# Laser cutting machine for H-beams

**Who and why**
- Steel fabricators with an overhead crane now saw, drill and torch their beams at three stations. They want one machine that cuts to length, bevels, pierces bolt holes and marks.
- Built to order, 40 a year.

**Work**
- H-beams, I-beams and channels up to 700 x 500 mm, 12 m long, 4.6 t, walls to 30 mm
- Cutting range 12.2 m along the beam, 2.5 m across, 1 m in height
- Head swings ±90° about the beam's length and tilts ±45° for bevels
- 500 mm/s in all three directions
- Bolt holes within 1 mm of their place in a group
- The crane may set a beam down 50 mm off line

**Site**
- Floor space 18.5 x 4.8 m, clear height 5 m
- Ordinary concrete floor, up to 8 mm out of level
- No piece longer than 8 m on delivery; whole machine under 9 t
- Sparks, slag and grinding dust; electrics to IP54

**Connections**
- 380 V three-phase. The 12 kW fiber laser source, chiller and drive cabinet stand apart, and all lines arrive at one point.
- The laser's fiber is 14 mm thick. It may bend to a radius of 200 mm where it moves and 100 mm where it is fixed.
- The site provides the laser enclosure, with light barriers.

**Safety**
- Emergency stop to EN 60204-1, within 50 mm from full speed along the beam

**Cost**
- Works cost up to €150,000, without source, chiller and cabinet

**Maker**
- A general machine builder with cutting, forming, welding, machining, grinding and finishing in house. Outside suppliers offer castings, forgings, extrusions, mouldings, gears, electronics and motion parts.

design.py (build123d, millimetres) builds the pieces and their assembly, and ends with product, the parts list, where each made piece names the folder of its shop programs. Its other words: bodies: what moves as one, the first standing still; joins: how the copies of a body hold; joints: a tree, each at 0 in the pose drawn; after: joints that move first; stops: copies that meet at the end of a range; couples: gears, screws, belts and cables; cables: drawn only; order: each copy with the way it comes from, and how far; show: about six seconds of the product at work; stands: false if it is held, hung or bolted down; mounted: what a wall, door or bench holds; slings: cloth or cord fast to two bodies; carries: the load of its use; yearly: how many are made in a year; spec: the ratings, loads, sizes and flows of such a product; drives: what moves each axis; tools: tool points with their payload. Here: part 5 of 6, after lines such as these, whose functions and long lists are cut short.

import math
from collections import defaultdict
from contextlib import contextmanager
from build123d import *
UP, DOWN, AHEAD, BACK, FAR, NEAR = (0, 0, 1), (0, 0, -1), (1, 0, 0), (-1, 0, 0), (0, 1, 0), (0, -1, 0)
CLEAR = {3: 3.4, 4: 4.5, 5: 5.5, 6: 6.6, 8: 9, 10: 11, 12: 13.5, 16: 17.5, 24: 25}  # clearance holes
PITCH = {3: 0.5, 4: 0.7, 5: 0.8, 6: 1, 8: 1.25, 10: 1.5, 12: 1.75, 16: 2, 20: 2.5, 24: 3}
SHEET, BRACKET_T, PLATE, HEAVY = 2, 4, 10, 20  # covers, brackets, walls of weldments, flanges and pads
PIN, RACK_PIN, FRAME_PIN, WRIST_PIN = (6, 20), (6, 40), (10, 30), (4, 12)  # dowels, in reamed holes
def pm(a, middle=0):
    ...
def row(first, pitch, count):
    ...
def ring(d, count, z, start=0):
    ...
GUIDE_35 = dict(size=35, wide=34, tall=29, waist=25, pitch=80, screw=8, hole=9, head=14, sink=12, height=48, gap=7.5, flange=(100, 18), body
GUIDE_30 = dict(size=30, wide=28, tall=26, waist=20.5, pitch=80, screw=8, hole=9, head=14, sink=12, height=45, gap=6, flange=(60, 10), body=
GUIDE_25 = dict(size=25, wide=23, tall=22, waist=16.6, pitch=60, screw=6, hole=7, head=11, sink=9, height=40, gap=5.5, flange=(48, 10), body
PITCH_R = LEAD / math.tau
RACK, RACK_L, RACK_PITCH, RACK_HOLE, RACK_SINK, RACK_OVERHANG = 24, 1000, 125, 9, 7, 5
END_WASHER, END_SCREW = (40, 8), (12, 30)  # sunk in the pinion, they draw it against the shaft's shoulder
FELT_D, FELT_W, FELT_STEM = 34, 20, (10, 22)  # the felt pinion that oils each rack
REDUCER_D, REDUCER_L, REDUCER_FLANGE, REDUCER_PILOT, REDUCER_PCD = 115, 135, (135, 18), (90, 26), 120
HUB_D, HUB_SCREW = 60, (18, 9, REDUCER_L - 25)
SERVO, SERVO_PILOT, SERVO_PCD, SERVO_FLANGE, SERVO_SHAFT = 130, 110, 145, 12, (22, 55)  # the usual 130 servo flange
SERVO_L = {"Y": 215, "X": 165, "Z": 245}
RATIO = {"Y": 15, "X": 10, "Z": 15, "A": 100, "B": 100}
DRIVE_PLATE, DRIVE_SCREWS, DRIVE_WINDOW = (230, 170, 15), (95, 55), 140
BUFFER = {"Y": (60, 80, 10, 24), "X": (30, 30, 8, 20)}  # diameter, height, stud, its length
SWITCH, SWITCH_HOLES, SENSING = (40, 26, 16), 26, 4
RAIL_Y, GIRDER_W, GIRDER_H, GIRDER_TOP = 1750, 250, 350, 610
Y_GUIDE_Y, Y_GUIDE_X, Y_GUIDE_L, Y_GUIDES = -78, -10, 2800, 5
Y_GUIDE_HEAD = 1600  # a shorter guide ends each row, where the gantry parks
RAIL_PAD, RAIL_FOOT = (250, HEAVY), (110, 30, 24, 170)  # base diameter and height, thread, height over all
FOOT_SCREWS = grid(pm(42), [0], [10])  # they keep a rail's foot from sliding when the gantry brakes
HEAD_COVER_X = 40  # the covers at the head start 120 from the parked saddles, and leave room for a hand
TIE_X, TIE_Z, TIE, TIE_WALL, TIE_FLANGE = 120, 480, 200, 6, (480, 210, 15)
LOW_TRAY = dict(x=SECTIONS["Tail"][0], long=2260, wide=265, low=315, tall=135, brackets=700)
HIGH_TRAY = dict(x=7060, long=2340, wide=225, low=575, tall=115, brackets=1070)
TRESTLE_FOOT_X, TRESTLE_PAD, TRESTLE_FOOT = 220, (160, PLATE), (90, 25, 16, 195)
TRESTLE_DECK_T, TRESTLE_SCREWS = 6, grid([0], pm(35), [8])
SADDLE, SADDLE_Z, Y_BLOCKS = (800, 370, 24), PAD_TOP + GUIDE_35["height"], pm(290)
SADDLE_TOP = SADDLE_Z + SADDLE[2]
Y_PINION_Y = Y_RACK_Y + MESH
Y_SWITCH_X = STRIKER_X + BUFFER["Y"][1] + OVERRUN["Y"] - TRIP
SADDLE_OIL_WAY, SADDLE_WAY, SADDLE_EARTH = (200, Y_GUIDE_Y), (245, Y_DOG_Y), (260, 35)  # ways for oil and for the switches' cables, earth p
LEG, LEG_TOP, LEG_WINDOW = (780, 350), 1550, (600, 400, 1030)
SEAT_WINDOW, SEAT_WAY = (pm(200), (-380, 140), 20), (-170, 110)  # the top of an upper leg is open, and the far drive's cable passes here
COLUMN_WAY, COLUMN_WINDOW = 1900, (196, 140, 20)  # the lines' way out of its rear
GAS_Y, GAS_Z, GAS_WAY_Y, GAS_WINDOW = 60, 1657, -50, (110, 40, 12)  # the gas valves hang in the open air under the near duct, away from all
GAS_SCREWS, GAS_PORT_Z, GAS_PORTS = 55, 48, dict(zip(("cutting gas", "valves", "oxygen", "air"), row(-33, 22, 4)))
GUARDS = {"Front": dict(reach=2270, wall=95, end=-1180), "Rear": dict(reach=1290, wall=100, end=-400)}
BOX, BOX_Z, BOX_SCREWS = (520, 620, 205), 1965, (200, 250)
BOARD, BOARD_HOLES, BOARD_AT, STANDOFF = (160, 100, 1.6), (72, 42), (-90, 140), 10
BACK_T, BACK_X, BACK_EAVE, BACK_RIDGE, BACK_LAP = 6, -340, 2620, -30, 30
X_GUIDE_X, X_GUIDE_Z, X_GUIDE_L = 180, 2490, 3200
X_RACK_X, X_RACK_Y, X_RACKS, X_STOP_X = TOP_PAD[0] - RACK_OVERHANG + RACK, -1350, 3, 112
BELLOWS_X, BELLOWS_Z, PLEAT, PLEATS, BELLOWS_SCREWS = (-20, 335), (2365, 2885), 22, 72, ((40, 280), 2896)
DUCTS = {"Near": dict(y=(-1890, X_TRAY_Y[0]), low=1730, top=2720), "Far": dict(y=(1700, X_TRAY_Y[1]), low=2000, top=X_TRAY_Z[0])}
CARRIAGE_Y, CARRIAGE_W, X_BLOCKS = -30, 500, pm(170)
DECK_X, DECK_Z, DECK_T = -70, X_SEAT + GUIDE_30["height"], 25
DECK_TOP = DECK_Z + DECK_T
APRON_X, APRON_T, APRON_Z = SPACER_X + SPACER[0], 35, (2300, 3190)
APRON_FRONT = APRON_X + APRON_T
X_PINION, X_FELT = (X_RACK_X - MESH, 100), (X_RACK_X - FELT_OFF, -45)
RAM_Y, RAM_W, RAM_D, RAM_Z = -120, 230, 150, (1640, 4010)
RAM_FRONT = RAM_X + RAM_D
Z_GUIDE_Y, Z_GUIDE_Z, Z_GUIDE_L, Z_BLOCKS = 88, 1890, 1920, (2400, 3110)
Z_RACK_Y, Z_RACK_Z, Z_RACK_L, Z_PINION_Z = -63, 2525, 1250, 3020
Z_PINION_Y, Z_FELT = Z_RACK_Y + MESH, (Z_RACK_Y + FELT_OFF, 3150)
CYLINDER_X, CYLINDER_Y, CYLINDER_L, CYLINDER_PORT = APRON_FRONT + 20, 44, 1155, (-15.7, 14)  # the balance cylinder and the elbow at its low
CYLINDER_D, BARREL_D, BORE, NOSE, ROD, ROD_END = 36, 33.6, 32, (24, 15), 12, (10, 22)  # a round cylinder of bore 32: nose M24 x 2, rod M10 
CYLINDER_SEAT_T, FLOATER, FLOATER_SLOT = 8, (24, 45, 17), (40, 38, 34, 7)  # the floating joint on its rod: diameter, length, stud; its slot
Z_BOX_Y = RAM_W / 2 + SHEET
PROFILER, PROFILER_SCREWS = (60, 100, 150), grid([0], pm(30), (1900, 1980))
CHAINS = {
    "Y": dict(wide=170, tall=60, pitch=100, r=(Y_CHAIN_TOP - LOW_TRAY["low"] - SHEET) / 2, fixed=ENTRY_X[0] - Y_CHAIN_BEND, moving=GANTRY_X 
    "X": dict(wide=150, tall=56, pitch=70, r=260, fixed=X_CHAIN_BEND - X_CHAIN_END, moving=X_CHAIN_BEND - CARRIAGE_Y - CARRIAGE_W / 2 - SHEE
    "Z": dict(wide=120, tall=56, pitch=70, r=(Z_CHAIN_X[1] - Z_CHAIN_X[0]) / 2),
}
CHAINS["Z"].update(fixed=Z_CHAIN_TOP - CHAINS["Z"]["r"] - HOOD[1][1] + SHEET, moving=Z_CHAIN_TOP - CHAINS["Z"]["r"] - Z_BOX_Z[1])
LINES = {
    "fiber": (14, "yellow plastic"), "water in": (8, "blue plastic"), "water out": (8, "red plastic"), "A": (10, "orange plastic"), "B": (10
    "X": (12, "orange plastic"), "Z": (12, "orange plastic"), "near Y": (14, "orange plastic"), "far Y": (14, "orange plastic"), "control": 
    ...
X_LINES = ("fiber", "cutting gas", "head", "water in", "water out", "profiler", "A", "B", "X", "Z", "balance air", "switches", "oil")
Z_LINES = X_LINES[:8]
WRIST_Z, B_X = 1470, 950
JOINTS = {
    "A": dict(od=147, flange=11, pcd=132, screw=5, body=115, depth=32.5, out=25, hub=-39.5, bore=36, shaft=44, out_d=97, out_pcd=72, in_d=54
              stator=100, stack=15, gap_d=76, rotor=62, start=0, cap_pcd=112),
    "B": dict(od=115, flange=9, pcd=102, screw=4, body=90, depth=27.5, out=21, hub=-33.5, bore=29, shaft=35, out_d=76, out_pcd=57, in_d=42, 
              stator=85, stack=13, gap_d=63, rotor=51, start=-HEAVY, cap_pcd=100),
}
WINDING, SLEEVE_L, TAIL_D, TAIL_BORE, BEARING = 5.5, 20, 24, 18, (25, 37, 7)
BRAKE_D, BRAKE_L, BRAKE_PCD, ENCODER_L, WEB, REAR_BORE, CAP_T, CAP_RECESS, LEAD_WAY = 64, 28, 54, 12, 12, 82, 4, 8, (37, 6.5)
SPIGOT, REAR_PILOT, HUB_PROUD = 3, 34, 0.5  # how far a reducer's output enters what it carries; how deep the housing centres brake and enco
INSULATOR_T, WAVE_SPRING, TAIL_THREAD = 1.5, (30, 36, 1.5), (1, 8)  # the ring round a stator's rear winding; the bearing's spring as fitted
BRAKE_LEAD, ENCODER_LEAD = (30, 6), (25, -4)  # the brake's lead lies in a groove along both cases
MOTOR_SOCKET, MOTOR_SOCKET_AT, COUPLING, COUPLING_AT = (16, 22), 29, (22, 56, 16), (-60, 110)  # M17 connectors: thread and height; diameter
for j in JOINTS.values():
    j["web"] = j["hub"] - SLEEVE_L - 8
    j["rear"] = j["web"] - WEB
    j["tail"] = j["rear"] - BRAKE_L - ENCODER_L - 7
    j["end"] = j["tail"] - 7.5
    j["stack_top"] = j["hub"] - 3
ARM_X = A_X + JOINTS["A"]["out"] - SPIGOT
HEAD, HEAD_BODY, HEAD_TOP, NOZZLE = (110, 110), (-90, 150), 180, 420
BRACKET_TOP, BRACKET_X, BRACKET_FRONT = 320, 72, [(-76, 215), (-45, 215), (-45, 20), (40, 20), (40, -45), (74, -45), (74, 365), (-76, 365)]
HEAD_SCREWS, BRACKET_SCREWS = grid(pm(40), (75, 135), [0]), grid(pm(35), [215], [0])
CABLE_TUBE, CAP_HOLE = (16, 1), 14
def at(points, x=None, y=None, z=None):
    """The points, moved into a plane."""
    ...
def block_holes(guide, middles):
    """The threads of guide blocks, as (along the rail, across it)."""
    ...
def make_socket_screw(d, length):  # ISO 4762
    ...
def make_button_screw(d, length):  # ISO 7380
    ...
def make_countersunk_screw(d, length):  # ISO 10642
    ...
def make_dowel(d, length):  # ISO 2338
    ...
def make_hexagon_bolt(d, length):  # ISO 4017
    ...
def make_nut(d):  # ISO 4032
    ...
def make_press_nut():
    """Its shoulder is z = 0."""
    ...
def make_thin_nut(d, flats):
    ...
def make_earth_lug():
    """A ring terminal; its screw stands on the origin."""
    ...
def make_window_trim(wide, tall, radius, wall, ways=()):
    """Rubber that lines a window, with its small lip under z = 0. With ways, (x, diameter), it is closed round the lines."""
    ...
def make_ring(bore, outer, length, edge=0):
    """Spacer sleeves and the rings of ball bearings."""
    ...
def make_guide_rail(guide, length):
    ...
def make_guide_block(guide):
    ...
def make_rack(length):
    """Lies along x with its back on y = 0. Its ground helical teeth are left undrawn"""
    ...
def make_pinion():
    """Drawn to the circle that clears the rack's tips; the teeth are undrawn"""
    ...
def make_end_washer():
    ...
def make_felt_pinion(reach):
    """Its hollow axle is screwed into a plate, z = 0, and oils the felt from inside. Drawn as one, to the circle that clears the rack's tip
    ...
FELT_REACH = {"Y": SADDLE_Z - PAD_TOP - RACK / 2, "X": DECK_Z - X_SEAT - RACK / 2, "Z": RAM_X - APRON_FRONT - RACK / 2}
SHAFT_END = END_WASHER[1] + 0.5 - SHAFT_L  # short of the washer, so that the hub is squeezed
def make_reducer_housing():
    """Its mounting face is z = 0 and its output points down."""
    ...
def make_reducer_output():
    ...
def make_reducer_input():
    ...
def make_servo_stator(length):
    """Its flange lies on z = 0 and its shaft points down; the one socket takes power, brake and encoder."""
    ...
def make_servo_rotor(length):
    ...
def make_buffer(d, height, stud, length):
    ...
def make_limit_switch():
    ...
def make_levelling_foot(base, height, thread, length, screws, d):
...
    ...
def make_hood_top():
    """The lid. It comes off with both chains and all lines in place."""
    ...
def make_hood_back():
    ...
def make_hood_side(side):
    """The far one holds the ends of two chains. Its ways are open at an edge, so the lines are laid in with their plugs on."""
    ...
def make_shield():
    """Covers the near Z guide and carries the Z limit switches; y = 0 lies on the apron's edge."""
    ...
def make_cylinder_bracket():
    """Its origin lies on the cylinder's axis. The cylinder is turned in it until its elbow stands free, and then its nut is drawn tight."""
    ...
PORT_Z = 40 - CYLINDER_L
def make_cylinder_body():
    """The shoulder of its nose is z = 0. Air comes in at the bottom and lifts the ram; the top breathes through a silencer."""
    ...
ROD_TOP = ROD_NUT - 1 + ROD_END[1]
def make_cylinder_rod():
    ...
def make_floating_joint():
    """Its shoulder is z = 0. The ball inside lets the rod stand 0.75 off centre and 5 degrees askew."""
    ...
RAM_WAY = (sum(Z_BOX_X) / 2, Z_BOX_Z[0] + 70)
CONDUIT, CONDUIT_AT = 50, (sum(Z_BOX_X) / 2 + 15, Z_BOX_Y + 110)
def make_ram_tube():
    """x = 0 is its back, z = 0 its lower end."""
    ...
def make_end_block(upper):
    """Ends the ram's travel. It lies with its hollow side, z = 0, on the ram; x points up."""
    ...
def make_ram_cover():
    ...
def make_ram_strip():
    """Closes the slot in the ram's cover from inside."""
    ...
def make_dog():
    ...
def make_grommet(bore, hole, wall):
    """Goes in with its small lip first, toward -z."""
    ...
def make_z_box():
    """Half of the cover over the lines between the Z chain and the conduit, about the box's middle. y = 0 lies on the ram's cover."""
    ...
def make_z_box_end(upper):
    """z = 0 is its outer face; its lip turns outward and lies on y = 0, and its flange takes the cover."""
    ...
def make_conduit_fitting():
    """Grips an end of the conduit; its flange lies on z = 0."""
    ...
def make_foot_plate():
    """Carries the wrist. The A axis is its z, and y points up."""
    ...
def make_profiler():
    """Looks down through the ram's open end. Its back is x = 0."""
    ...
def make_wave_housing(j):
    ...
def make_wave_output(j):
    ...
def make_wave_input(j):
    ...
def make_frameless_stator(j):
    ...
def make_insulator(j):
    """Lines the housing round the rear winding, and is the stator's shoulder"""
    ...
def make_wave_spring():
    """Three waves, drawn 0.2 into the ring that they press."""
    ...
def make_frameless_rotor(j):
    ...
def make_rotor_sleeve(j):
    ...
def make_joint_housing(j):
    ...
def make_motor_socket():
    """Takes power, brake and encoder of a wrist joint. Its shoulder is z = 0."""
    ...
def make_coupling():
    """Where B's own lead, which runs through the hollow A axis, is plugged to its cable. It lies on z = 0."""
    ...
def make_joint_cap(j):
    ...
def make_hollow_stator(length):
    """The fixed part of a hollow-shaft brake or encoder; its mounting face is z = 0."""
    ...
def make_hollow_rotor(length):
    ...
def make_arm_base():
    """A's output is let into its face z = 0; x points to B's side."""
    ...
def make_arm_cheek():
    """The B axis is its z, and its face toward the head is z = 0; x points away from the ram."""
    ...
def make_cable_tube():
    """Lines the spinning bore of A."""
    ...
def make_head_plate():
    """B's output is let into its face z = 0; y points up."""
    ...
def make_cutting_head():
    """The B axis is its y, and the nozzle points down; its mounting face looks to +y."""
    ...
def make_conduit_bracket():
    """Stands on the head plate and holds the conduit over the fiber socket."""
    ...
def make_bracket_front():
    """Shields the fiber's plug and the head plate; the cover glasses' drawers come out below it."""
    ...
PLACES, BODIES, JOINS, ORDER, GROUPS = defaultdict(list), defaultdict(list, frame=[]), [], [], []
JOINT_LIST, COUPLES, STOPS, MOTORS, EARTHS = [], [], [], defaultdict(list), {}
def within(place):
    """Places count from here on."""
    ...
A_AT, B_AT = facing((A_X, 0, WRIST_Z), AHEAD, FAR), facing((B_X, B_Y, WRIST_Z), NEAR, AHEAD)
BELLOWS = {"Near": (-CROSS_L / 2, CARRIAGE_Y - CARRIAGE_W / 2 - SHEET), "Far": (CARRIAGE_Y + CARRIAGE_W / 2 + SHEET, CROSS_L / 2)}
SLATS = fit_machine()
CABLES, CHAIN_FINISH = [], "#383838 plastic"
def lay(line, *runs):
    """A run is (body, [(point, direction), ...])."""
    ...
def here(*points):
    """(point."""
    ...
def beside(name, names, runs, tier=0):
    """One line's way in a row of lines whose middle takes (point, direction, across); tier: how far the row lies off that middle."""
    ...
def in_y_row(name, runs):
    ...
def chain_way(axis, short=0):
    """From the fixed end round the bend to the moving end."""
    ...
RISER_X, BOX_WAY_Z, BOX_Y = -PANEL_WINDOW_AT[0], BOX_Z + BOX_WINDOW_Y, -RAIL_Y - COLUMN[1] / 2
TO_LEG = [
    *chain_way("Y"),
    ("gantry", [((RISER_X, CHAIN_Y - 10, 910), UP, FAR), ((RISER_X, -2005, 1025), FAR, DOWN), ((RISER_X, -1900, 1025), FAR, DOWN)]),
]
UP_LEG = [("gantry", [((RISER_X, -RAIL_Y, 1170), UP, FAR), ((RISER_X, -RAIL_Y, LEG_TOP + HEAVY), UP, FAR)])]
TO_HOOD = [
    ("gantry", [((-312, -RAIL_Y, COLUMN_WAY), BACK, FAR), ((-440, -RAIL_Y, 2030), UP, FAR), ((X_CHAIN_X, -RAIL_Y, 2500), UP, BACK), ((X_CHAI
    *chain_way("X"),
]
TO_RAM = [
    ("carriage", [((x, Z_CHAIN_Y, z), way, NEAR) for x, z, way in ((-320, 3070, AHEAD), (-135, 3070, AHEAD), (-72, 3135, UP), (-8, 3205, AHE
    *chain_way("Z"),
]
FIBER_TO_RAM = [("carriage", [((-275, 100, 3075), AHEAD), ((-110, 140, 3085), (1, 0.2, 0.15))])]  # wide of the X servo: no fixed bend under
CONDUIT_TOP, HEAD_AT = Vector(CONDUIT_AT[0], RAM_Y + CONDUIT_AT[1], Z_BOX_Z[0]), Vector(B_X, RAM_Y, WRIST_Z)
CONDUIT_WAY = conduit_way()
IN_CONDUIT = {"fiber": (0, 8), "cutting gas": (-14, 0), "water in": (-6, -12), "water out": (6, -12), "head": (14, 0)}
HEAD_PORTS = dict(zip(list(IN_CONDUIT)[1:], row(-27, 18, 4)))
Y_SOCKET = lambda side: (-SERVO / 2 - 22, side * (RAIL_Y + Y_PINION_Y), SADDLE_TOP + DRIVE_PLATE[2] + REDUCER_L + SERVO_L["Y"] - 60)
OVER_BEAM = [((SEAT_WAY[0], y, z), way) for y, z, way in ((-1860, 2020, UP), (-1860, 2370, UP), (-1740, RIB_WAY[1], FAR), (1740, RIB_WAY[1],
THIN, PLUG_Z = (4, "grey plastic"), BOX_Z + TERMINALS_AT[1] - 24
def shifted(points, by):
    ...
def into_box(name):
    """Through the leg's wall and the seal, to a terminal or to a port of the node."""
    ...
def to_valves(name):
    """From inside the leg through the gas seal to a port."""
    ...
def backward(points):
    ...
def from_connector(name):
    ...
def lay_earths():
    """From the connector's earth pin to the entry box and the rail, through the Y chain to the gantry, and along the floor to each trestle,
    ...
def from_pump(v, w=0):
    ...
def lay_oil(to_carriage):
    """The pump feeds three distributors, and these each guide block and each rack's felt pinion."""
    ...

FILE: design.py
def lay_lines():
    to_leg = {name: from_connector(name) + in_y_row(name, TO_LEG) for name in ENTRY_PORTS}
    supply = {name: way + in_y_row(name, UP_LEG) for name, way in to_leg.items()}
    lay("near Y", *to_leg["near Y"], ("gantry", [(Y_SOCKET(-1), AHEAD)]))
    lay("far Y", *supply["far Y"], ("gantry", [*OVER_BEAM, ((SEAT_WAY[0], RAIL_Y + Y_PINION_Y, 1100), DOWN), (Y_SOCKET(1), AHEAD)]))
    for name in ("control", "fieldbus"):
        lay(name, *supply[name], ("gantry", into_box(name)))
    for name in ("oxygen", "air"):
        lay(name, *supply[name], ("gantry", to_valves(name)))
    lay("valves", ("gantry", backward(into_box("valves")) + to_valves("valves")))
    supply["cutting gas"] = [("gantry", [*backward(to_valves("cutting gas")), ((-170, -RAIL_Y, 1795), UP)])]
    supply["oil"] = [("gantry", from_pump(-1, -5))]
    for name in ("head", "switches"):
        supply[name] = [("gantry", backward(into_box(name)))]
    supply["fiber"].append(("gantry", [((RISER_X + 15, -RAIL_Y - 55, 1785), UP)]))
    hood = {name: supply[name] + beside(name, X_LINES, TO_HOOD) for name in X_LINES}
    ram = {name: hood[name] + beside(name, Z_LINES, TO_RAM) for name in Z_LINES}
    ram["fiber"] = hood["fiber"] + FIBER_TO_RAM + beside("fiber", Z_LINES, TO_RAM[1:])
    lay_oil(hood["oil"])

    # On the carriage
    y, back = CARRIAGE_Y, APRON_X - DRIVE_PLATE[2] - REDUCER_L
    x_socket = (X_PINION[0], y + X_PINION[1] - SERVO / 2 - 22, DECK_TOP + DRIVE_PLATE[2] + REDUCER_L + SERVO_L["X"] - 60)
    z_socket = (back - SERVO_L["Z"] + 60, RAM_Y + Z_PINION_Y, Z_PINION_Z + SERVO / 2 + 22)
    lay("X", *hood["X"], ("carriage", [((-330, -10, 3060), AHEAD), ((-130, -50, 3090), AHEAD), ((-25, -60, x_socket[2] + 5), AHEAD), (x_socket, FAR)]))
    lay("Z", *hood["Z"], ("carriage", [((-330, z_socket[1], 3070), AHEAD), ((-140, z_socket[1], 3080), AHEAD), ((-80, z_socket[1], 3140), UP), ((-30, z_socket[1], 3185), AHEAD), (z_socket, DOWN)]))
    air_x, air_y, air_z = CYLINDER_X + CYLINDER_PORT[0], y + APRON_WAYS["air"][0], APRON_WAYS["air"][1] + 15
    inlet, outlet = [((x, y + REGULATOR_AT[1], DECK_TOP + REGULATOR_PORT[1]), AHEAD) for x in pm(REGULATOR_PORT[0], REGULATOR_AT[0])]
    lay("balance air", *hood["balance air"], ("carriage", [((-330, y + REGULATOR_AT[1], 3040), (1, 0, -0.5)), inlet]))
    lay("balance air", ("carriage", [outlet, ((190, air_y, air_z), AHEAD), ((APRON_X - 5, air_y, air_z), AHEAD), ((air_x, air_y, air_z - 40), DOWN), ((air_x, air_y, APRON_Z[1] + PORT_Z), DOWN)]))
    lay("earth", ("carriage", [(Vector(x_socket) + (0, 0, -9), NEAR), ((110, -25, 3000), DOWN), EARTHS["carriage"]]))  # the X cable's earth core
    lay("switches", *hood["switches"], ("carriage", [((-330, -225, 3040), AHEAD), ((150, -225, 2890), AHEAD), ((HUB_AT[0], y + HUB_AT[1] - 55, DECK_TOP + 12), FAR)]))
    ports = [(HUB_AT[0], y + HUB_AT[1] + v, DECK_TOP + 32) for v in row(-30, 20, 4)]
    for way, port in zip((-1, 1), ports[2:]):
        x, v = DECK_WAY[0] + 4 * way, y + DECK_WAY[1]
        lay(THIN, ("carriage", [((X_STOP_X, y + way * (X_SWITCH_Y - SWITCH[0] / 2), DECK_Z - 8), (0, -way, 0)), ((X_STOP_X, v + way * 25, DECK_Z - 14), (0, -way, 0)), ((x, v, DECK_Z + 5), UP), ((x, v, DECK_TOP + 20), UP), ((200, port[1], 2925), AHEAD), (port, DOWN)]))
    for z, port, way in zip(Z_SWITCHES, ports, (-1, 1)):
        v, w = y + APRON_WAYS["switches"][0], APRON_WAYS["switches"][1] + 3 * way
        lay(THIN, ("carriage", [((Z_SWITCH_X, y - CARRIAGE_W / 2 + 8, z - way * SWITCH[0] / 2), (0, 0, -way)), ((APRON_FRONT + 32, v - 12, w + 16 * way), (-1, 0.4, -0.8 * way)), ((APRON_FRONT, v, w), BACK), ((APRON_X - 20, v, w), BACK), ((290, v + 10, 2925), (-1, 1, 0)), (port, DOWN)]))

    # To the head, through the conduit
    lay((CONDUIT, "black plastic"), *CONDUIT_WAY)
    for name, (u, v) in IN_CONDUIT.items():
        end = [((0, 0, HEAD_TOP + 55), DOWN)] if name == "fiber" else [((u, v, BRACKET_TOP - 10), DOWN), ((HEAD_PORTS[name], -45, 245), (0, -0.6, -1)), ((HEAD_PORTS[name], -HEAD[1] / 2 - 15, HEAD_BODY[1] + 20), DOWN)]
        lay(name, *ram[name], *[(body, shifted(points, (u, v, 0))) for body, points in CONDUIT_WAY], ("head", shifted(end, HEAD_AT)))

    # Down the inside of the ram
    def down_ram(u, w, x, v):
        return [((RAM_WAY[0] + u, RAM_Y + Z_BOX_Y + 12, RAM_WAY[1] + w), NEAR), ((RAM_WAY[0] + u, RAM_Y + RAM_W / 2 - 25, RAM_WAY[1] + w), NEAR), ((x, RAM_Y + v, RAM_WAY[1] - 150), DOWN)]

    lay("profiler", *ram["profiler"], ("ram", [*down_ram(0, -8, 470, 0), ((470, RAM_Y, PROFILER_SCREWS[0][2] - 22 + PROFILER[2]), DOWN)]))
    for axis, place, body in (("A", A_AT, "ram"), ("B", B_AT, "arm")):
        j, r, top = JOINTS[axis], MOTOR_SOCKET_AT, JOINTS[axis]["end"] - CAP_T - MOTOR_SOCKET[1]
        with within(Pos(0, RAM_Y, 0) * place):
            plug = here(((r, 0, top - 15), UP), ((r, 0, top + 2), UP))
            lay((5, "orange plastic"), (body, here(((r, 0, j["end"] + 6), UP), ((LEAD_WAY[0], 0, j["rear"] - REAR_PILOT - 4), UP), ((LEAD_WAY[0], 0, j["stack_top"] - j["stack"] - WINDING), UP))))
            for d, spot, end in ((3, BRAKE_LEAD, j["rear"] - BRAKE_L / 2), (4.5, ENCODER_LEAD, j["rear"] - BRAKE_L - ENCODER_L)):  # two cores, and eight
                lay((d, "grey plastic"), (body, here(((*spot, j["end"] + 6), UP), ((*spot, end), UP))))
            round_b = here(((ARM_X + HEAVY + 55 - B_X, 0, 30), DOWN), ((ARM_X + HEAVY + 55 - B_X, 0, j["end"] - 10), DOWN), ((-40, 0, top - 80), AHEAD))
            core = here(((r, 0, top), DOWN), ((55, 45, top - 28), FAR) if axis == "A" else ((-80, -20, j["end"] + 10), UP))
        lay("earth", (body, [*core, EARTHS[body]]))  # the cable's earth core
        if axis == "A":
            lay("A", *ram["A"], ("ram", [*down_ram(-6, 3, 520, r), ((515, RAM_Y + r, WRIST_Z + 50), DOWN), *plug]))
        else:
            upper, lower = [((RAM_FRONT - COUPLING[2], RAM_Y + COUPLING_AT[0], WRIST_Z + z), DOWN) for z in pm(COUPLING[1] / 2, COUPLING_AT[1])[::-1]]
            lay("B", *ram["B"], ("ram", [*down_ram(6, 3, 545, COUPLING_AT[0]), upper]))
            bore = [((525, RAM_Y - 35, WRIST_Z + 20), (-0.3, 1, -1)), ((RAM_FRONT - 10, RAM_Y, WRIST_Z), AHEAD)]
            lay("B", ("ram", [lower, *bore]), ("arm", [((ARM_X + HEAVY, RAM_Y, WRIST_Z), AHEAD), *round_b, *plug]))

    # In the near leg: Y switches and pump
    for way, name in ((-1, "tail switch"), (1, "head switch")):
        x, v = way * SADDLE_WAY[0], -RAIL_Y - SADDLE_WAY[1]
        under = [((way * (Y_SWITCH_X - SWITCH[0] / 2), v, SADDLE_Z - 8), (-way, 0, 0)), ((x + way * 18, v, SADDLE_Z - 11), (-way, 0, 0)), ((x, v, SADDLE_Z + 8), UP), ((x, v, SADDLE_TOP + 10), UP)]
        lay(name, ("gantry", [*under, ((way * 160, v, 860), UP), ((way * 120, v, LEG_TOP), UP), *into_box(name)]))
    lay("pump", ("gantry", [*from_pump(-3, 2), *into_box("pump")]))

    # In the electric box: terminals to board, board to node, terminals to node
    top, y = BOX_Z + TERMINALS_AT[1] + 24, BOX_Y - PANEL_Z - PANEL_T - STANDOFF - 8
    for x in pm(30, BOARD_AT[0]):
        lay((8, "grey plastic"), ("gantry", [((x, y - 10, top), UP), ((x, y, BOX_Z + BOARD_AT[1] - BOARD[1] / 2), UP)]))
    lay((6, "grey plastic"), ("gantry", [((BOARD_AT[0] + BOARD[0] / 2, y, BOX_Z + BOARD_AT[1]), AHEAD), ((NODE_AT[0] - 45, y - 20, BOX_Z + NODE_AT[1]), AHEAD)]))
    x = NODE_AT[0] + NODE_PORTS["terminals"]
    lay((8, "grey plastic"), ("gantry", [((x, y - 5, top), UP), ((x, y - 5, BOX_Z + NODE_AT[1] - 61), UP)]))


def lay_chain(axis):
    """The bought chain rolls with its lines, so between its end links it is drawn with them, as one band"""
    wide, tall = CHAINS[axis]["wide"], CHAINS[axis]["tall"]
    count = round(3 * (wide - tall) / tall)
    for lane in row((tall - wide) / 2, (wide - tall) / count, count + 1):
        lay((tall, CHAIN_FINISH), *[(body, [(Vector(p) + Vector(across) * lane, way) for p, way, across in points]) for body, points in chain_way(axis, CHAINS[axis]["pitch"])])


lay_lines()
lay_earths()
for chain in CHAINS:
    lay_chain(chain)


def copies(piece, shape):
    return [place * shape for place in PLACES[piece]]


if __name__ == "__main__":
    assembly = Compound(children=[
        *copies("Rail floor pad", make_floor_pad(*RAIL_PAD, FOOT_SCREWS, 10)),  # Rail floor pad
        *copies("Rail foot", make_levelling_foot(*RAIL_FOOT, FOOT_SCREWS, 10)),  # Rail foot
        *copies("Tail girder half", make_girder_half("Tail")),  # Tail girder half
        *copies("Girder end plate", make_girder_end(12)),  # Girder end plate
        *copies("Splice plate", make_girder_end(CLEAR[16])),  # Splice plate
        *copies("Foot bracket", make_foot_bracket()),  # Foot bracket

        *copies("Tail rail pad", make_rail_pad("Tail")),  # Tail rail pad
        *copies("Tie seat", make_tie_plate(HEAVY, 12)),  # Tie seat
        *copies("Middle girder half", make_girder_half("Middle")),  # Middle girder half
        *copies("Middle rail pad", make_rail_pad("Middle")),  # Middle rail pad
        *copies("Y stop", make_y_stop()),  # Y stop
        *copies("Y dog", make_y_dog()),  # Y dog
        *copies("Head girder half", make_girder_half("Head")),  # Head girder half
        *copies("Head rail pad", make_rail_pad("Head")),  # Head rail pad
        *copies("Tray arm", make_tray_arm()),  # Tray arm
        *copies("Tie tube", make_tie_tube()),  # Tie tube
        *copies("Tie flange", make_tie_plate(TIE_FLANGE[2], CLEAR[12])),  # Tie flange
        *copies("Guide rail 35", make_guide_rail(GUIDE_35, Y_GUIDE_L)),  # Guide rail 35
        *copies("Head guide rail", make_guide_rail(GUIDE_35, Y_GUIDE_HEAD)),  # Head guide rail
        *copies("Rack", make_rack(RACK_L)),  # Rack
        *copies("Guide block 35", make_guide_block(GUIDE_35)),  # Guide block 35
        *copies("Extension root", make_extension_root()),  # Extension root
        *copies("Extension deck", make_extension_deck()),  # Extension deck
        *copies("Extension cheek", make_extension_cheek()),  # Extension cheek
        *copies("Extension tip", make_extension_tip()),  # Extension tip
        *copies("End cover", make_end_cover()),  # End cover
        *copies("Head end cover", make_end_cover(HEAD_COVER_X)),  # Head end cover
        *copies("Earth lug", make_earth_lug()),  # Earth lug
        *copies("Entry box", make_entry_box()),  # Entry box
        *copies("Press nut", make_press_nut()),  # Press nut
        *copies("Supply connector", make_supply_connector()),  # Supply connector
        *copies("Low tray", make_tray(LOW_TRAY, slots=False)),  # Low tray
        *copies("High tray", make_tray(HIGH_TRAY, slots=True)),  # High tray
        *copies("Ramp", make_ramp()),  # Ramp
        *copies("Saddle", make_saddle()),  # Saddle
        *copies("Striker", make_striker()),  # Striker
        *copies("Y buffer", make_buffer(*BUFFER["Y"])),  # Y buffer
        *copies("Cover arm", make_cover_arm()),  # Cover arm
        *copies("Oil distributor", make_oil_distributor(3)),  # Oil distributor
        *copies("Carriage oil distributor", make_oil_distributor(10)),  # Carriage oil distributor
        *copies("Y felt pinion", make_felt_pinion(FELT_REACH["Y"])),  # Y felt pinion
        *copies("X felt pinion", make_felt_pinion(FELT_REACH["X"])),  # X felt pinion
        *copies("Z felt pinion", make_felt_pinion(FELT_REACH["Z"])),  # Z felt pinion
        *copies("Drive plate", make_drive_plate()),  # Drive plate
        *copies("Reducer 15 housing", make_reducer_housing()),  # Reducer 15 housing
        *copies("Reducer 15 output", make_reducer_output()),  # Reducer 15 output
        *copies("Reducer 15 input", make_reducer_input()),  # Reducer 15 input
        *copies("Pinion", make_pinion()),  # Pinion
        *copies("End washer", make_end_washer()),  # End washer
        *copies("Y servo stator", make_servo_stator(SERVO_L["Y"])),  # Y servo stator
        *copies("Y servo rotor", make_servo_rotor(SERVO_L["Y"])),  # Y servo rotor
        *copies("Leg sole", make_leg_sole()),  # Leg sole
        *copies("Leg outer wall", make_leg_wall(outer=True)),  # Leg outer wall
        *copies("Leg inner wall", make_leg_wall(outer=False)),  # Leg inner wall
        *copies("Cable bar", make_cable_bar()),  # Cable bar
        *copies("Leg top flange", make_leg_flange(16)),  # Leg top flange
        *copies("Column foot flange", make_leg_flange(CLEAR[16])),  # Column foot flange
        *copies("Column side", make_column_side()),  # Column side
        *copies("Column haunch", make_column_haunch()),  # Column haunch
        *copies("Column cheek", make_column_cheek()),  # Column cheek
        *copies("Column duct cheek", make_column_cheek("duct")),  # Column duct cheek
        *copies("Column pipe", make_column_pipe()),  # Column pipe
        *copies("Column top plate", make_seat_plate(CLEAR[12])),  # Column top plate
        *copies("Limit switch", make_limit_switch()),  # Limit switch
        *copies("Column box side", make_column_side(box=True)),  # Column box side
        *copies("Column pump cheek", make_column_cheek("pump")),  # Column pump cheek
        *copies("Column gas cheek", make_column_cheek("gas")),  # Column gas cheek
        *copies("Column trim", make_window_trim(*COLUMN_WINDOW, PLATE)),  # Column trim
        *copies("Gas seal", make_window_trim(*GAS_WINDOW, PLATE, [(x, LINES[name][0]) for name, x in GAS_PORTS.items()])),  # Gas seal
        *copies("Cross tube", make_cross_tube()),  # Cross tube
        *copies("Cross rib", make_cross_rib()),  # Cross rib
        *copies("Rib grommet", make_grommet(*GROMMET, BACK_T)),  # Rib grommet
        *copies("Cross back", make_cross_back()),  # Cross back
        *copies("Cross seat", make_seat_plate(12)),  # Cross seat
        *copies("Cross top pad", make_cross_top_pad()),  # Cross top pad
        *copies("Cross front pad", make_cross_front_pad()),  # Cross front pad
        *copies("X stop", make_x_stop()),  # X stop
        *copies("Cross end plate", make_cross_end()),  # Cross end plate
        *copies("Small buffer", make_buffer(*BUFFER["X"])),  # Small buffer
        *copies("Guide rail 30", make_guide_rail(GUIDE_30, X_GUIDE_L)),  # Guide rail 30
        *copies("Guide block 30", make_guide_block(GUIDE_30)),  # Guide block 30
        *copies("X tray bracket", make_x_tray_bracket()),  # X tray bracket
        *copies("X tray", make_x_tray()),  # X tray
        *copies("Near duct inner side", make_duct_side(**DUCTS["Near"], window=True)),  # Near duct inner side
        *copies("Near duct wall", make_duct_wall(**DUCTS["Near"])),  # Near duct wall
        *copies("Near duct outer side", make_duct_side(**DUCTS["Near"])),  # Near duct outer side
        *copies("Far duct side", make_duct_side(**DUCTS["Far"])),  # Far duct side
        *copies("Far duct wall", make_duct_wall(**DUCTS["Far"])),  # Far duct wall
        *copies("Duct trim", make_window_trim(*DUCT_WINDOW, SHEET)),  # Duct trim
        *copies("X tray lid", make_x_tray_lid()),  # X tray lid
        *copies("Electric box", make_electric_box()),  # Electric box
        *copies("Hinge pin", make_hinge_pin()),  # Hinge pin
        *copies("Lock keeper", make_lock_keeper()),  # Lock keeper
        *copies("Box vent", make_box_vent()),  # Box vent
        *copies("Lock nut", make_thin_nut(22, 27)),  # Lock nut
        *copies("Cable seal", make_window_trim(*BOX_WINDOW, PLATE + SHEET, [(x, LINES[name][0]) for name, x in BOX_WAYS.items()])),  # Cable seal
        *copies("Corner seal", make_corner_seal()),  # Corner seal
        *copies("Spacer sleeve", make_ring(CLEAR[8], 16, PANEL_Z - SHEET)),  # Spacer sleeve
        *copies("Mounting plate", make_mounting_plate()),  # Mounting plate
        *copies("Standoff", make_standoff()),  # Standoff
        *copies("Interface board", make_interface_board()),  # Interface board
        *copies("Terminal rail", make_terminal_rail()),  # Terminal rail
        *copies("Fieldbus node", make_io_node()),  # Fieldbus node
        *copies("Gas valves", make_gas_valves()),  # Gas valves
        *copies("Box door", make_box_door()),  # Box door
        *copies("Hinge cap", make_hinge_cap()),  # Hinge cap
        *copies("Door gasket", make_door_gasket()),  # Door gasket
        *copies("Lock housing", make_lock_housing()),  # Lock housing
        *copies("Lock plug", make_lock_plug()),  # Lock plug
        *copies("Lock tongue", make_lock_tongue()),  # Lock tongue
        *copies("Oil pump", make_oil_pump()),  # Oil pump
        *copies("Pump grommet", make_grommet(17, 22, PLATE)),  # Pump grommet
        *copies("Deck", make_deck()),  # Deck
        *copies("Sensor hub", make_sensor_hub()),  # Sensor hub
        *copies("Air regulator", make_air_regulator()),  # Air regulator
        *copies("Gusset", make_gusset()),  # Gusset
        *copies("Apron", make_apron()),  # Apron
        *copies("Guide block 25", make_guide_block(GUIDE_25)),  # Guide block 25
        *copies("Apron spacer", make_apron_spacer()),  # Apron spacer
        *copies("Z servo stator", make_servo_stator(SERVO_L["Z"])),  # Z servo stator
        *copies("Z servo rotor", make_servo_rotor(SERVO_L["Z"])),  # Z servo rotor
        *copies("Reducer 10 housing", make_reducer_housing()),  # Reducer 10 housing
        *copies("Reducer 10 output", make_reducer_output()),  # Reducer 10 output
        *copies("Reducer 10 input", make_reducer_input()),  # Reducer 10 input
        *copies("X servo stator", make_servo_stator(SERVO_L["X"])),  # X servo stator
        *copies("X servo rotor", make_servo_rotor(SERVO_L["X"])),  # X servo rotor
        *copies("Cylinder bracket", make_cylinder_bracket()),  # Cylinder bracket
        *copies("Cylinder body", make_cylinder_body()),  # Cylinder body
        *copies("Cylinder rod", make_cylinder_rod()),  # Cylinder rod
        *copies("Rod nut", make_thin_nut(ROD_END[0], 16)),  # Rod nut
        *copies("Cylinder nut", make_thin_nut(NOSE[0], 32)),  # Cylinder nut
        *copies("Floating joint", make_floating_joint()),  # Floating joint
        *copies("Ram tube", make_ram_tube()),  # Ram tube
        *copies("Guide rail 25", make_guide_rail(GUIDE_25, Z_GUIDE_L)),  # Guide rail 25
        *copies("Z rack", make_rack(Z_RACK_L)),  # Z rack
        *copies("Upper end block", make_end_block(upper=True)),  # Upper end block
        *copies("Profiler", make_profiler()),  # Profiler
        *copies("Lower end block", make_end_block(upper=False)),  # Lower end block
        *copies("A housing", make_joint_housing(JOINTS["A"])),  # A housing
        *copies("A stator", make_frameless_stator(JOINTS["A"])),  # A stator
        *copies("A insulator", make_insulator(JOINTS["A"])),  # A insulator
        *copies("Wave spring", make_wave_spring()),  # Wave spring
        *copies("Bearing spacer", make_ring(25.1, 28, WEB - BEARING[2])),  # Bearing spacer
        *copies("Bearing outer ring", make_ring(29, *BEARING[1:], edge=0.3)),  # Bearing outer ring
        *copies("Bearing inner ring", make_ring(BEARING[0], 28.8, BEARING[2], edge=0.3)),  # Bearing inner ring
        *copies("A reducer housing", make_wave_housing(JOINTS["A"])),  # A reducer housing
        *copies("A reducer output", make_wave_output(JOINTS["A"])),  # A reducer output
        *copies("A wave generator", make_wave_input(JOINTS["A"])),  # A wave generator
        *copies("A rotor sleeve", make_rotor_sleeve(JOINTS["A"])),  # A rotor sleeve
        *copies("A rotor", make_frameless_rotor(JOINTS["A"])),  # A rotor
        *copies("Brake case", make_hollow_stator(BRAKE_L)),  # Brake case
        *copies("Brake disc", make_hollow_rotor(BRAKE_L)),  # Brake disc
        *copies("Encoder case", make_hollow_stator(ENCODER_L)),  # Encoder case
        *copies("Encoder disc", make_hollow_rotor(ENCODER_L + HUB_PROUD)),  # Encoder disc
        *copies("Tail nut", make_thin_nut(TAIL_D, 30)),  # Tail nut
        *copies("Motor socket", make_motor_socket()),  # Motor socket
        *copies("Socket nut", make_thin_nut(MOTOR_SOCKET[0], 20)),  # Socket nut
        *copies("B coupling", make_coupling()),  # B coupling
        *copies("A cap", make_joint_cap(JOINTS["A"])),  # A cap
        *copies("Cap grommet", make_grommet(10.2, CAP_HOLE, CAP_T)),  # Cap grommet
        *copies("Foot plate", make_foot_plate()),  # Foot plate
        *copies("B housing", make_joint_housing(JOINTS["B"])),  # B housing
        *copies("B stator", make_frameless_stator(JOINTS["B"])),  # B stator
        *copies("B insulator", make_insulator(JOINTS["B"])),  # B insulator
        *copies("Arm cheek", make_arm_cheek()),  # Arm cheek
        *copies("B reducer housing", make_wave_housing(JOINTS["B"])),  # B reducer housing
        *copies("B reducer output", make_wave_output(JOINTS["B"])),  # B reducer output
        *copies("B wave generator", make_wave_input(JOINTS["B"])),  # B wave generator
        *copies("B rotor sleeve", make_rotor_sleeve(JOINTS["B"])),  # B rotor sleeve
        *copies("B rotor", make_frameless_rotor(JOINTS["B"])),  # B rotor
        *copies("B cap", make_joint_cap(JOINTS["B"])),  # B cap
        *copies("Arm base", make_arm_base()),  # Arm base
        *copies("Cable tube", make_cable_tube()),  # Cable tube
        *copies("Head plate", make_head_plate()),  # Head plate
        *copies("Ram cover", make_ram_cover()),  # Ram cover
        *copies("Ram strip", make_ram_strip()),  # Ram strip
        *copies("Dog", make_dog()),  # Dog
        *copies("Z box", make_z_box()),  # Z box
        *copies("Z box floor", make_z_box_end(upper=False)),  # Z box floor
        *copies("Z box top", make_z_box_end(upper=True)),  # Z box top
        *copies("Grommet", make_grommet(*GROMMET, SHEET + PLATE)),  # Grommet
        *copies("Conduit fitting", make_conduit_fitting()),  # Conduit fitting
        *copies("Cutting head", make_cutting_head()),  # Cutting head
        *copies("Conduit bracket", make_conduit_bracket()),  # Conduit bracket
        *copies("Bracket front", make_bracket_front()),  # Bracket front
        *copies("Shield", make_shield()),  # Shield
        *copies("Hood top", make_hood_top()),  # Hood top
        *copies("Hood back", make_hood_back()),  # Hood back
        *copies("Hood chain side", make_hood_side(1)),  # Hood chain side
        *copies("Hood side", make_hood_side(-1)),  # Hood side
        *copies("Near bellows", make_bellows(BELLOWS["Near"][1] - BELLOWS["Near"][0])),  # Near bellows
        *copies("Far bellows", make_bellows(BELLOWS["Far"][1] - BELLOWS["Far"][0])),  # Far bellows
        *copies("Saddle cover", make_saddle_cover()),  # Saddle cover
        *copies("Guard bulkhead", make_guard_bulkhead()),  # Guard bulkhead
        *copies("Front side tube", make_side_tube("Front")),  # Front side tube
        *copies("Front end tube", make_end_tube("Front")),  # Front end tube
        *copies("Front guard skin", make_guard_skin("Front")),  # Front guard skin
        *copies("Front guard liner", make_guard_liner(**GUARDS["Front"])),  # Front guard liner
        *copies("Front guard cap", make_guard_cap(**GUARDS["Front"])),  # Front guard cap
        *copies("Guard peg", make_guard_peg()),  # Guard peg
        *copies("Rear side tube", make_side_tube("Rear")),  # Rear side tube
        *copies("Rear end tube", make_end_tube("Rear")),  # Rear end tube
        *copies("Rear guard skin", make_guard_skin("Rear")),  # Rear guard skin
        *copies("Rear guard liner", make_guard_liner(**GUARDS["Rear"])),  # Rear guard liner
        *copies("Rear guard cap", make_guard_cap(**GUARDS["Rear"])),  # Rear guard cap
        *copies("Leg lining", make_leg_lining()),  # Leg lining
        *copies("Far side panel", make_side_panel(near=False)),  # Far side panel
        *copies("Near side panel", make_side_panel(near=True)),  # Near side panel
        *copies("Hatch", make_hatch()),  # Hatch
        *copies("Panel trim", make_window_trim(*PANEL_WINDOW, SHEET)),  # Panel trim
        *copies("Chain box", make_chain_box()),  # Chain box
        *copies("Chain anchor", make_chain_anchor()),  # Chain anchor
        *copies("Y chain end", make_chain_end("Y")),  # Y chain end
        *copies("X chain end", make_chain_end("X")),  # X chain end
        *copies("Z chain end", make_chain_end("Z")),  # Z chain end
        *copies("Trestle floor pad", make_floor_pad(*TRESTLE_PAD, TRESTLE_SCREWS, 8)),  # Trestle floor pad
        *copies("Trestle bar", make_trestle_bar()),  # Trestle bar
        *copies("Trestle sill", make_trestle_sill()),  # Trestle sill
        *copies("Trestle deck", make_trestle_deck()),  # Trestle deck
        *copies("Slat carrier", make_slat_carrier()),  # Slat carrier
        *copies("Slat", make_slat()),  # Slat
        *copies("Trestle foot", make_levelling_foot(*TRESTLE_FOOT, TRESTLE_SCREWS, 8)),  # Trestle foot
        *copies("H-beam", make_beam()),  # H-beam
        *copies("Dowel 4x12", make_dowel(*WRIST_PIN)),  # Dowel 4x12
        *copies("Dowel 6x20", make_dowel(*PIN)),  # Dowel 6x20
        *copies("Dowel 6x40", make_dowel(*RACK_PIN)),  # Dowel 6x40
        *copies("Dowel 10x30", make_dowel(*FRAME_PIN)),  # Dowel 10x30
        *copies("M16x60 bolt", make_hexagon_bolt(16, 60)),  # M16x60 bolt
        *copies("M5x8 button screw", make_button_screw(5, 8)),  # M5x8 button screw
        *copies("M5x10 button screw", make_button_screw(5, 10)),  # M5x10 button screw
        *copies("M5x12 button screw", make_button_screw(5, 12)),  # M5x12 button screw
        *copies("M5x16 button screw", make_button_screw(5, 16)),  # M5x16 button screw
        *copies("M6x10 button screw", make_button_screw(6, 10)),  # M6x10 button screw
        *copies("M6x12 button screw", make_button_screw(6, 12)),  # M6x12 button screw
        *copies("M16 nut", make_nut(16)),  # M16 nut
        *copies("M24 nut", make_nut(24)),  # M24 nut
        *copies("M3x6 screw", make_socket_screw(3, 6)),  # M3x6 screw
        *copies("M3x25 screw", make_socket_screw(3, 25)),  # M3x25 screw
        *copies("M4x12 screw", make_socket_screw(4, 12)),  # M4x12 screw
        *copies("M4x16 screw", make_socket_screw(4, 16)),  # M4x16 screw
        *copies("M4x25 screw", make_socket_screw(4, 25)),  # M4x25 screw
        *copies("M4x40 screw", make_socket_screw(4, 40)),  # M4x40 screw
        *copies("M4x50 screw", make_socket_screw(4, 50)),  # M4x50 screw
        *copies("M5x20 screw", make_socket_screw(5, 20)),  # M5x20 screw
        *copies("M5x30 screw", make_socket_screw(5, 30)),  # M5x30 screw
        *copies("M6x12 screw", make_socket_screw(6, 12)),  # M6x12 screw
        *copies("M6x16 screw", make_socket_screw(6, 16)),  # M6x16 screw
        *copies("M6x20 screw", make_socket_screw(6, 20)),  # M6x20 screw
        *copies("M6x25 screw", make_socket_screw(6, 25)),  # M6x25 screw
        *copies("M6x30 screw", make_socket_screw(6, 30)),  # M6x30 screw
        *copies("M6x35 screw", make_socket_screw(6, 35)),  # M6x35 screw
        *copies("M8x16 screw", make_socket_screw(8, 16)),  # M8x16 screw
        *copies("M8x20 screw", make_socket_screw(8, 20)),  # M8x20 screw
        *copies("M8x25 screw", make_socket_screw(8, 25)),  # M8x25 screw
        *copies("M8x30 screw", make_socket_screw(8, 30)),  # M8x30 screw
        *copies("M8x35 screw", make_socket_screw(8, 35)),  # M8x35 screw
        *copies("M8x40 screw", make_socket_screw(8, 40)),  # M8x40 screw
        *copies("M8x45 screw", make_socket_screw(8, 45)),  # M8x45 screw
        *copies("M8x60 screw", make_socket_screw(8, 60)),  # M8x60 screw
        *copies("M8x80 screw", make_socket_screw(8, 80)),  # M8x80 screw
        *copies("M10x16 screw", make_socket_screw(10, 16)),  # M10x16 screw
        *copies("M10x25 screw", make_socket_screw(10, 25)),  # M10x25 screw
        *copies("M10x35 screw", make_socket_screw(10, 35)),  # M10x35 screw
        *copies("M10x40 screw", make_socket_screw(10, 40)),  # M10x40 screw
        *copies("M12x25 screw", make_socket_screw(12, 25)),  # M12x25 screw
        *copies("M12x30 screw", make_socket_screw(12, 30)),  # M12x30 screw
        *copies("M12x35 screw", make_socket_screw(12, 35)),  # M12x35 screw
        *copies("M12x40 screw", make_socket_screw(12, 40)),  # M12x40 screw
        *copies("M16x40 screw", make_socket_screw(16, 40)),  # M16x40 screw
        *copies("M12x30 countersunk screw", make_countersunk_screw(*END_SCREW)),  # M12x30 countersunk screw
    ])

STEEL, THIN_STEEL, ALUMINIUM = "mild steel S235", "steel DC01", "aluminium 6061-T6"
GREY, WHITE, BLACK, BLUE = "#3c3c3c paint", "white paint", "black paint", "#1212a8 paint"


def made(material, finish, *names):
    return {name: {"folder": name.lower().replace(" ", "_"), "material": material, "finish": finish} for name in names}


def bought(name, grams, finish="steel", material="steel", **more):
    return {"bought": name, "grams": grams, "finish": finish, "material": material, **more}


def tapped(d, points, depth, way=DOWN, male=False, pitch=None):
    return [{"male": male, "d": d, "pitch": pitch or PITCH[d], "from": list(p), "to": list(Vector(p) + Vector(way) * depth)} for p in points]


def guide_parts(guide, length, per_metre, grams):
    name, holes = f"profile rail guide, size {guide['size']}", [(x, y, guide["height"]) for x, y in block_holes(guide, [(0, 0)])]
    return {f"Guide rail {guide['size']}": bought(f"{name}, rail {length} long", per_metre * length, "chrome"),
            f"Guide block {guide['size']}": bought(f"{name}, preloaded ball block with seals", grams, threads=tapped(guide["thread"], holes, guide["deep"]))}


def reducer_parts(ratio):
    name = f"planetary reducer, frame 120, {ratio} to 1, 210 N m, 340 peak, 3 arcmin"
    threads = tapped(8, ring(REDUCER_PCD, 4, 0, 45), REDUCER_FLANGE[1], UP) + tapped(8, ring(SERVO_PCD, 4, REDUCER_L, 45), 18)
    return {f"Reducer {ratio} housing": bought(name, 6200, "black paint", threads=threads), f"Reducer {ratio} output": bought(name, 1900, threads=tapped(END_SCREW[0], [(0, 0, SHAFT_END)], 28, UP)),
            f"Reducer {ratio} input": bought(name, 900, threads=tapped(6, at([HUB_SCREW], y=-0.75), 20, NEAR))}


def servo_parts(axis, rating, grams):
    name = f"AC servo motor, 130 flange, 400 V, {rating}, 2500 rpm, absolute encoder"
    return {f"{axis} servo stator": bought(name, 0.75 * grams, "black paint"), f"{axis} servo rotor": bought(name, 0.25 * grams)}


def joint_parts(axis, reducer, motor, grams):
    j, reducer, motor = JOINTS[axis], f"hollow-shaft strain wave reducer with an output pilot and a dowel hole, size {reducer}", f"frameless motor {motor}, 400 V winding"
    return {f"{axis} reducer housing": bought(reducer, grams[0]),
            f"{axis} reducer output": bought(reducer, grams[1], threads=tapped(j["screw"], ring(j["out_pcd"], 12, j["out"]), 3 * j["screw"])),
            f"{axis} wave generator": bought(reducer, grams[2], threads=tapped(j["in_screw"], ring(j["in_pcd"], 6, j["hub"]), 5.7, UP)),
            f"{axis} stator": bought(motor, grams[3], "copper"), f"{axis} rotor": bought(motor, grams[4])}


RACK_SET = "helical rack and pinion set, module 2, 30 teeth, hardened and ground"
CYLINDER, BRAKE, ENCODER = "round air cylinder, bore 32, stroke 1080, 10 bar, with push-in elbow and silencer", "spring-applied brake, hollow shaft 24, 24 V 9 W, 3 N m", "absolute encoder, hollow shaft 24, 20 bit, multiturn"
LOCK, DOOR_HINGE = "quarter-turn cabinet lock, M22 housing", "weld-on lift-off hinge 80 x 12"
STANDARDS = {"screw": "ISO4762", "button screw": "ISO7380", "countersunk screw": "ISO10642", "bolt": "ISO4017", "nut": "ISO4032"}
FASTENERS = {piece: {"bought": f"{STANDARDS[kind]} {size}", "finish": "zinc steel" if kind in ("nut", "bolt", "button screw") else "blackened steel"}
             for piece in PLACES for size, _, kind in [piece.partition(" ")] if kind in STANDARDS and size[1].isdigit()}
FASTENERS.update({f"Dowel {d}x{length}": {"bought": f"ISO2338 {d}x{length}"} for d, length in (WRIST_PIN, PIN, RACK_PIN, FRAME_PIN)})


def slide(name, on, moves, at, axis, travel):
    return {"name": name, "type": "slide", "on": on, "moves": moves, "at": list(at), "axis": list(axis), "range": list(travel)}


def rack_force(newton_metres, axis, motors=1):
    """The servos' torque through reducer and pinion, at 0.9 efficiency."""
    return round(0.9 * motors * newton_metres * RATIO[axis] / PITCH_R * 1000, -2)


product = {
    "name": "H-beam laser cutting machine",
    "yearly": 40,
    "pieces": {
        **made(STEEL, GREY, "Rail floor pad", "Tail girder half", "Middle girder half", "Head girder half", "Girder end plate", "Splice plate", "Foot bracket", "Y stop", "Y dog", "Tray arm", "Tie seat", "Tie tube",
               "Tie flange", "Extension root", "Extension deck", "Extension cheek", "Extension tip", "Trestle floor pad", "Trestle bar", "Trestle sill", "Trestle deck", "Striker", "Slat carrier"),
        **made(STEEL, "steel", "Slat"),
        **made(STEEL, GREY, "Tail rail pad", "Middle rail pad", "Head rail pad", "Saddle", "Drive plate", "Leg sole", "Leg outer wall", "Leg inner wall", "Leg top flange", "Column foot flange", "Column side",
               "Column box side", "Column haunch", "Column cheek", "Column pump cheek", "Column duct cheek", "Column gas cheek", "Column pipe", "Column top plate", "Cable bar", "Cover arm", "Conduit bracket", "Lock keeper"),
        **made(STEEL, GREY, "Cross tube", "Cross rib", "Cross back", "Cross seat", "Cross top pad", "Cross front pad", "X stop", "Cross end plate", "X tray bracket", "Chain anchor", "Z box floor", "Z box top"),
        **made(THIN_STEEL, GREY, "Entry box", "Ramp", "Low tray", "High tray", "Chain box", "X tray", "X tray lid", "Near duct inner side", "Near duct wall", "Near duct outer side", "Far duct side", "Far duct wall",
               "Electric box", "Box door", "Hood top", "Hood back", "Hood side", "Hood chain side", "Z box", "Bracket front"),
        **made(THIN_STEEL, BLACK, "End cover", "Head end cover", "Saddle cover"), **made(STEEL, BLACK, "Guard peg"),
        **made(THIN_STEEL, BLUE, "Ram cover"), **made("acrylic", "white plastic", "Ram strip"),
        **made(THIN_STEEL, "zinc steel", "Mounting plate"), **made(STEEL, "zinc steel", "Shield"),
        **made(THIN_STEEL, WHITE, "Front guard skin", "Front guard liner", "Front guard cap", "Rear guard skin", "Rear guard liner", "Rear guard cap", "Leg lining", "Far side panel", "Near side panel", "Hatch"),
        **made(STEEL, WHITE, "Guard bulkhead", "Front side tube", "Front end tube", "Rear side tube", "Rear end tube"),
        **made(ALUMINIUM, GREY, "Deck", "Gusset", "Apron", "Apron spacer", "Cylinder bracket", "Ram tube", "Upper end block", "Lower end block", "Foot plate"),
        **made(ALUMINIUM, "black anodised aluminium", "A housing", "B housing", "A cap", "B cap", "Arm base", "Arm cheek", "Head plate"),
        **made("steel C45", "blackened steel", "A rotor sleeve", "B rotor sleeve", "Dog"),
        **made("stainless steel 304", "stainless steel", "Cable tube"),
        **made("phenolic laminate", "brown plastic", "A insulator", "B insulator"),
        **made("FR4", "green plastic", "Interface board"),
        **guide_parts(GUIDE_35, Y_GUIDE_L, 6.3, 2060), **guide_parts(GUIDE_30, X_GUIDE_L, 4.47, 880), **guide_parts(GUIDE_25, Z_GUIDE_L, 3.21, 510),
        "Head guide rail": bought(f"profile rail guide, size 35, rail {Y_GUIDE_HEAD} long", 6.3 * Y_GUIDE_HEAD, "chrome"),
        "Rack": bought(RACK_SET, 4100, "chrome"), "Z rack": bought(RACK_SET, 5100, "chrome"),
        "Pinion": bought(RACK_SET, 780), "End washer": bought("shaft end washer 40 x 8, countersunk for M12", 60, "blackened steel"),
        **{f"{axis} felt pinion": bought(f"felt lubricating pinion, module 2, on a hollow M10 axle, reach {reach:g}", 60, "grey plastic", threads=tapped(FELT_STEM[0], [(0, 0, 0)], FELT_STEM[1], male=True)) for axis, reach in FELT_REACH.items()},
        **reducer_parts(15), **reducer_parts(10),
        **servo_parts("Y", "2 kW, 7.7 N m", 9500), **servo_parts("X", "1 kW, 4 N m", 6500), **servo_parts("Z", "1.5 kW, 6 N m, 24 V holding brake of 10 N m", 10000),
        **joint_parts("A", "32, 100 to 1, 137 N m, bore 36", "100 x 15, 2.4 N m", (3060, 900, 400, 520, 190)),
        **joint_parts("B", "25, 100 to 1, 67 N m, bore 29", "85 x 13, 1.4 N m", (1428, 420, 200, 332, 120)),
        "Bearing outer ring": {"bought": "BEARING 6805"}, "Bearing inner ring": {"bought": "BEARING 6805"},
        "Wave spring": bought("wave spring washer for a 37 bearing bore, 30 x 36 x 0.3, free height 3, 50 N", 1, "blackened steel", "spring steel", flexible=True),
        "Bearing spacer": bought("bearing spacer ring 25 x 28 x 5", 5),
        "Tail nut": bought("thin lock nut M24 x 1", 12, threads=tapped(TAIL_D, [(0, 0, 5)], 5, pitch=TAIL_THREAD[0])),
        "Motor socket": bought("M17 hybrid panel socket, keyed, 630 V 14 A, thread M16 x 1.5", 30, "chrome", "brass", threads=tapped(MOTOR_SOCKET[0], [(0, 0, 0)], 10, male=True, pitch=1.5)),
        "Socket nut": bought("lock nut M16 x 1.5", 5, "chrome", "brass", threads=tapped(MOTOR_SOCKET[0], [(0, 0, 5)], 5, pitch=1.5)),
        "B coupling": bought("M17 hybrid cable coupling with holder, keyed, 630 V 14 A", 70, "chrome", "brass"),
        "Brake case": bought(BRAKE, 380), "Brake disc": bought(BRAKE, 70), "Encoder case": bought(ENCODER, 45, "black plastic", "PBT"), "Encoder disc": bought(ENCODER, 25),
        "Cutting head": bought("fiber laser bevel cutting head, 12 kW, autofocus, capacitive height sensor, long nose", 9200, "dark grey paint", "aluminium", threads=tapped(6, [(x, HEAD[1] / 2, z) for x, z, _ in HEAD_SCREWS], 14, NEAR)),
        "Profiler": bought("laser line profiler, 8 W, power over Ethernet", 1100, "black paint", "aluminium", threads=tapped(5, PROFILER_SCREWS, 10, AHEAD)),
        "Cylinder body": bought(CYLINDER, 1500, material="stainless steel", threads=tapped(NOSE[0], [(0, 0, NOSE[1])], NOSE[1], male=True, pitch=2)),

        "Cylinder rod": bought(CYLINDER, 1050, "chrome", threads=tapped(ROD_END[0], [(0, 0, ROD_TOP)], ROD_END[1], male=True, pitch=1.25)),
        "Rod nut": {"bought": "ISO4035 M10x1.25", "finish": "zinc steel"},
        "Cylinder nut": bought("cylinder mounting nut M24 x 2", 16, "zinc steel", threads=tapped(NOSE[0], [(0, 0, 5)], 5, pitch=2)),
        "Floating joint": bought("floating joint for a cylinder rod, M10 x 1.25, 2.5 kN", 100, "zinc steel",
                                 threads=tapped(ROD_END[0], [(0, 0, FLOATER[2])], FLOATER[2], male=True, pitch=1.25) + tapped(ROD_END[0], [(0, 0, -FLOATER[1])], 19, UP, pitch=1.25)),
        "Air regulator": bought("high-relief air regulator, 10 bar in, set to 6, vents 700 l/min, with an 8 bar safety valve", 380, "aluminium", "aluminium"),
        "Y buffer": bought("cellular polyurethane buffer 60 x 80 M10, 230 J", 190, "black rubber", "rubber", threads=tapped(10, [(0, 0, 0)], BUFFER["Y"][3], male=True)),
        "Small buffer": bought("cellular polyurethane buffer 30 x 30 M8, 20 J", 40, "black rubber", "rubber", threads=tapped(8, [(0, 0, 0)], BUFFER["X"][3], male=True)),
        "Rail foot": bought("machine levelling foot, base 110 with two fixing holes, M24, 40 kN", 2200, "chrome", threads=tapped(24, [(0, 0, RAIL_FOOT[3])], RAIL_FOOT[3] - RAIL_FOOT[1] - 24, male=True)),
        "Trestle foot": bought("machine levelling foot, base 90 with two fixing holes, M16, 20 kN", 1200, "chrome", threads=tapped(16, [(0, 0, TRESTLE_FOOT[3])], TRESTLE_FOOT[3] - TRESTLE_FOOT[1] - 16, male=True)),
        "Limit switch": bought("inductive limit switch, 24 V PNP, normally closed, 8 mm", 60, "yellow plastic", "PBT"),
        "Sensor hub": bought("sensor distributor, four M12 ports, 24 V", 130, "grey plastic", "PBT"),
        "Supply connector": bought("bulkhead connector plate, 400 V supply inlet: seven power sockets, two Ethernet sockets, an earth pin, five hose unions and a split gland for the fiber, IP54", 1300, "aluminium", "aluminium"),
        **{f"{axis} chain end": bought(f"enclosed cable chain {sizes['wide']} x {sizes['tall']}, end link with strain relief", 3 * sizes["wide"], CHAIN_FINISH, "PA6") for axis, sizes in CHAINS.items()},
        **{f"{name} bellows": bought(f"pleated way cover, fireproof fabric, {PLEATS} pleats, 200 to 3100", 4200, "#0a0a0a fabric", "fabric") for name in BELLOWS},
        "Oil pump": bought("central oil pump, 24 V 30 W, 2 litres, with level switch", 3200, "#1f5fb0 plastic", "PC"),
        "Oil distributor": bought("oil distributor with three metering valves", 150, "brass", "brass"),
        "Carriage oil distributor": bought("oil distributor with ten metering valves", 420, "brass", "brass"),
        "Fieldbus node": bought("EtherCAT I/O node, 24 V 4 W: 8 inputs, 4 outputs, 2 analogue outputs and a port for the cutting head", 350, "grey plastic", "PC"),
        "Terminal rail": bought("terminal blocks, 24 on a 35 mm rail, with 24 V fuses (board 4 A, node and head 5 A, proportional valve 1 A) and earth terminals", 620, "grey plastic", "PA6"),
        "Gas valves": bought("cutting gas manifold, 25 bar, IP65: two 24 V 8 W solenoid valves with non-return valves, and a 0 to 10 V proportional valve", 2400, "black paint", "aluminium"),
        "Gas seal": bought("EPDM cable entry grommet 110 x 40, for four lines", 70, "black rubber", "rubber"),
        "Column trim": bought("rubber edge grommet for 10 mm plate, 640 long", 30, "black rubber", "rubber"),
        "Rib grommet": bought("cable grommet, hole 40, wall 6", 5, "black rubber", "rubber"),
        "Pump grommet": bought("cable grommet, hole 22, wall 10", 3, "black rubber", "rubber"),
        "Grommet": bought("cable grommet, hole 40, wall 12", 7, "black rubber", "rubber"),
        "Cap grommet": bought("cable grommet, hole 14, wall 4", 1, "black rubber", "rubber"),
        "Door gasket": bought("self-adhesive EPDM foam gasket strip, 12 x 3", 25, "black rubber", "foam"),
        "Cable seal": bought("EPDM cable entry grommet 220 x 60, for eight lines, IP54", 230, "black rubber", "rubber"),
        "Panel trim": bought("rubber edge grommet for 2 mm sheet, 730 long", 15, "black rubber", "rubber"),
        "Duct trim": bought("rubber edge grommet for 2 mm sheet, 490 long", 10, "black rubber", "rubber"),
        "Conduit fitting": bought("split flanged conduit fitting with strain relief, for corrugated conduit 50", 60, "black plastic", "PA6"),
        "Earth lug": bought("earth ring terminal M5, toothed, to 6 mm2", 2, "tin", "copper"),
        "Box vent": bought("enclosure vent with filter, M22, IP54", 20, "grey plastic", "PA6", threads=tapped(22, [(0, 0, 0)], 12, male=True, pitch=1.5)),
        "Hinge pin": bought(f"{DOOR_HINGE}, pin half", 45, GREY, STEEL), "Hinge cap": bought(f"{DOOR_HINGE}, socket half", 35, GREY, STEEL),
        "Corner seal": bought("polyurethane seam sealant", 20, "grey rubber", "rubber"),
        "Press nut": {"bought": "CLINCH M5", "finish": "zinc steel"},
        "Spacer sleeve": bought("spacer sleeve 9 x 16 x 10", 11, "zinc steel"),
        "Standoff": bought("hexagon standoff M3 x 10, male and female", 2, "brass", "brass", threads=tapped(3, [(0, 0, 0)], 6, male=True) + tapped(3, [(0, 0, STANDOFF)], 7)),
        "Lock housing": bought(LOCK, 80, "chrome", "zinc", threads=tapped(22, [(0, 0, 0)], 18, male=True, pitch=1.5)),
        "Lock plug": bought(LOCK, 25, "chrome", "zinc", threads=tapped(6, [(0, 0, TONGUE_Z - TONGUE[2] + 0.5)], 14.5, UP)),
        "Lock tongue": bought("cam 45 for a cabinet latch, square 8", 28, "zinc steel"),
        "Lock nut": bought("lock nut M22 x 1.5", 10, "zinc steel", threads=tapped(22, [(0, 0, 5)], 5, pitch=1.5)),
        "H-beam": bought("welded H-beam 700 x 500 x 14 x 16, 12 m", 2410000, "#d0cfca paint", prop=True),
        **FASTENERS,
    },
    "bodies": dict(BODIES),
    "joins": JOINS,
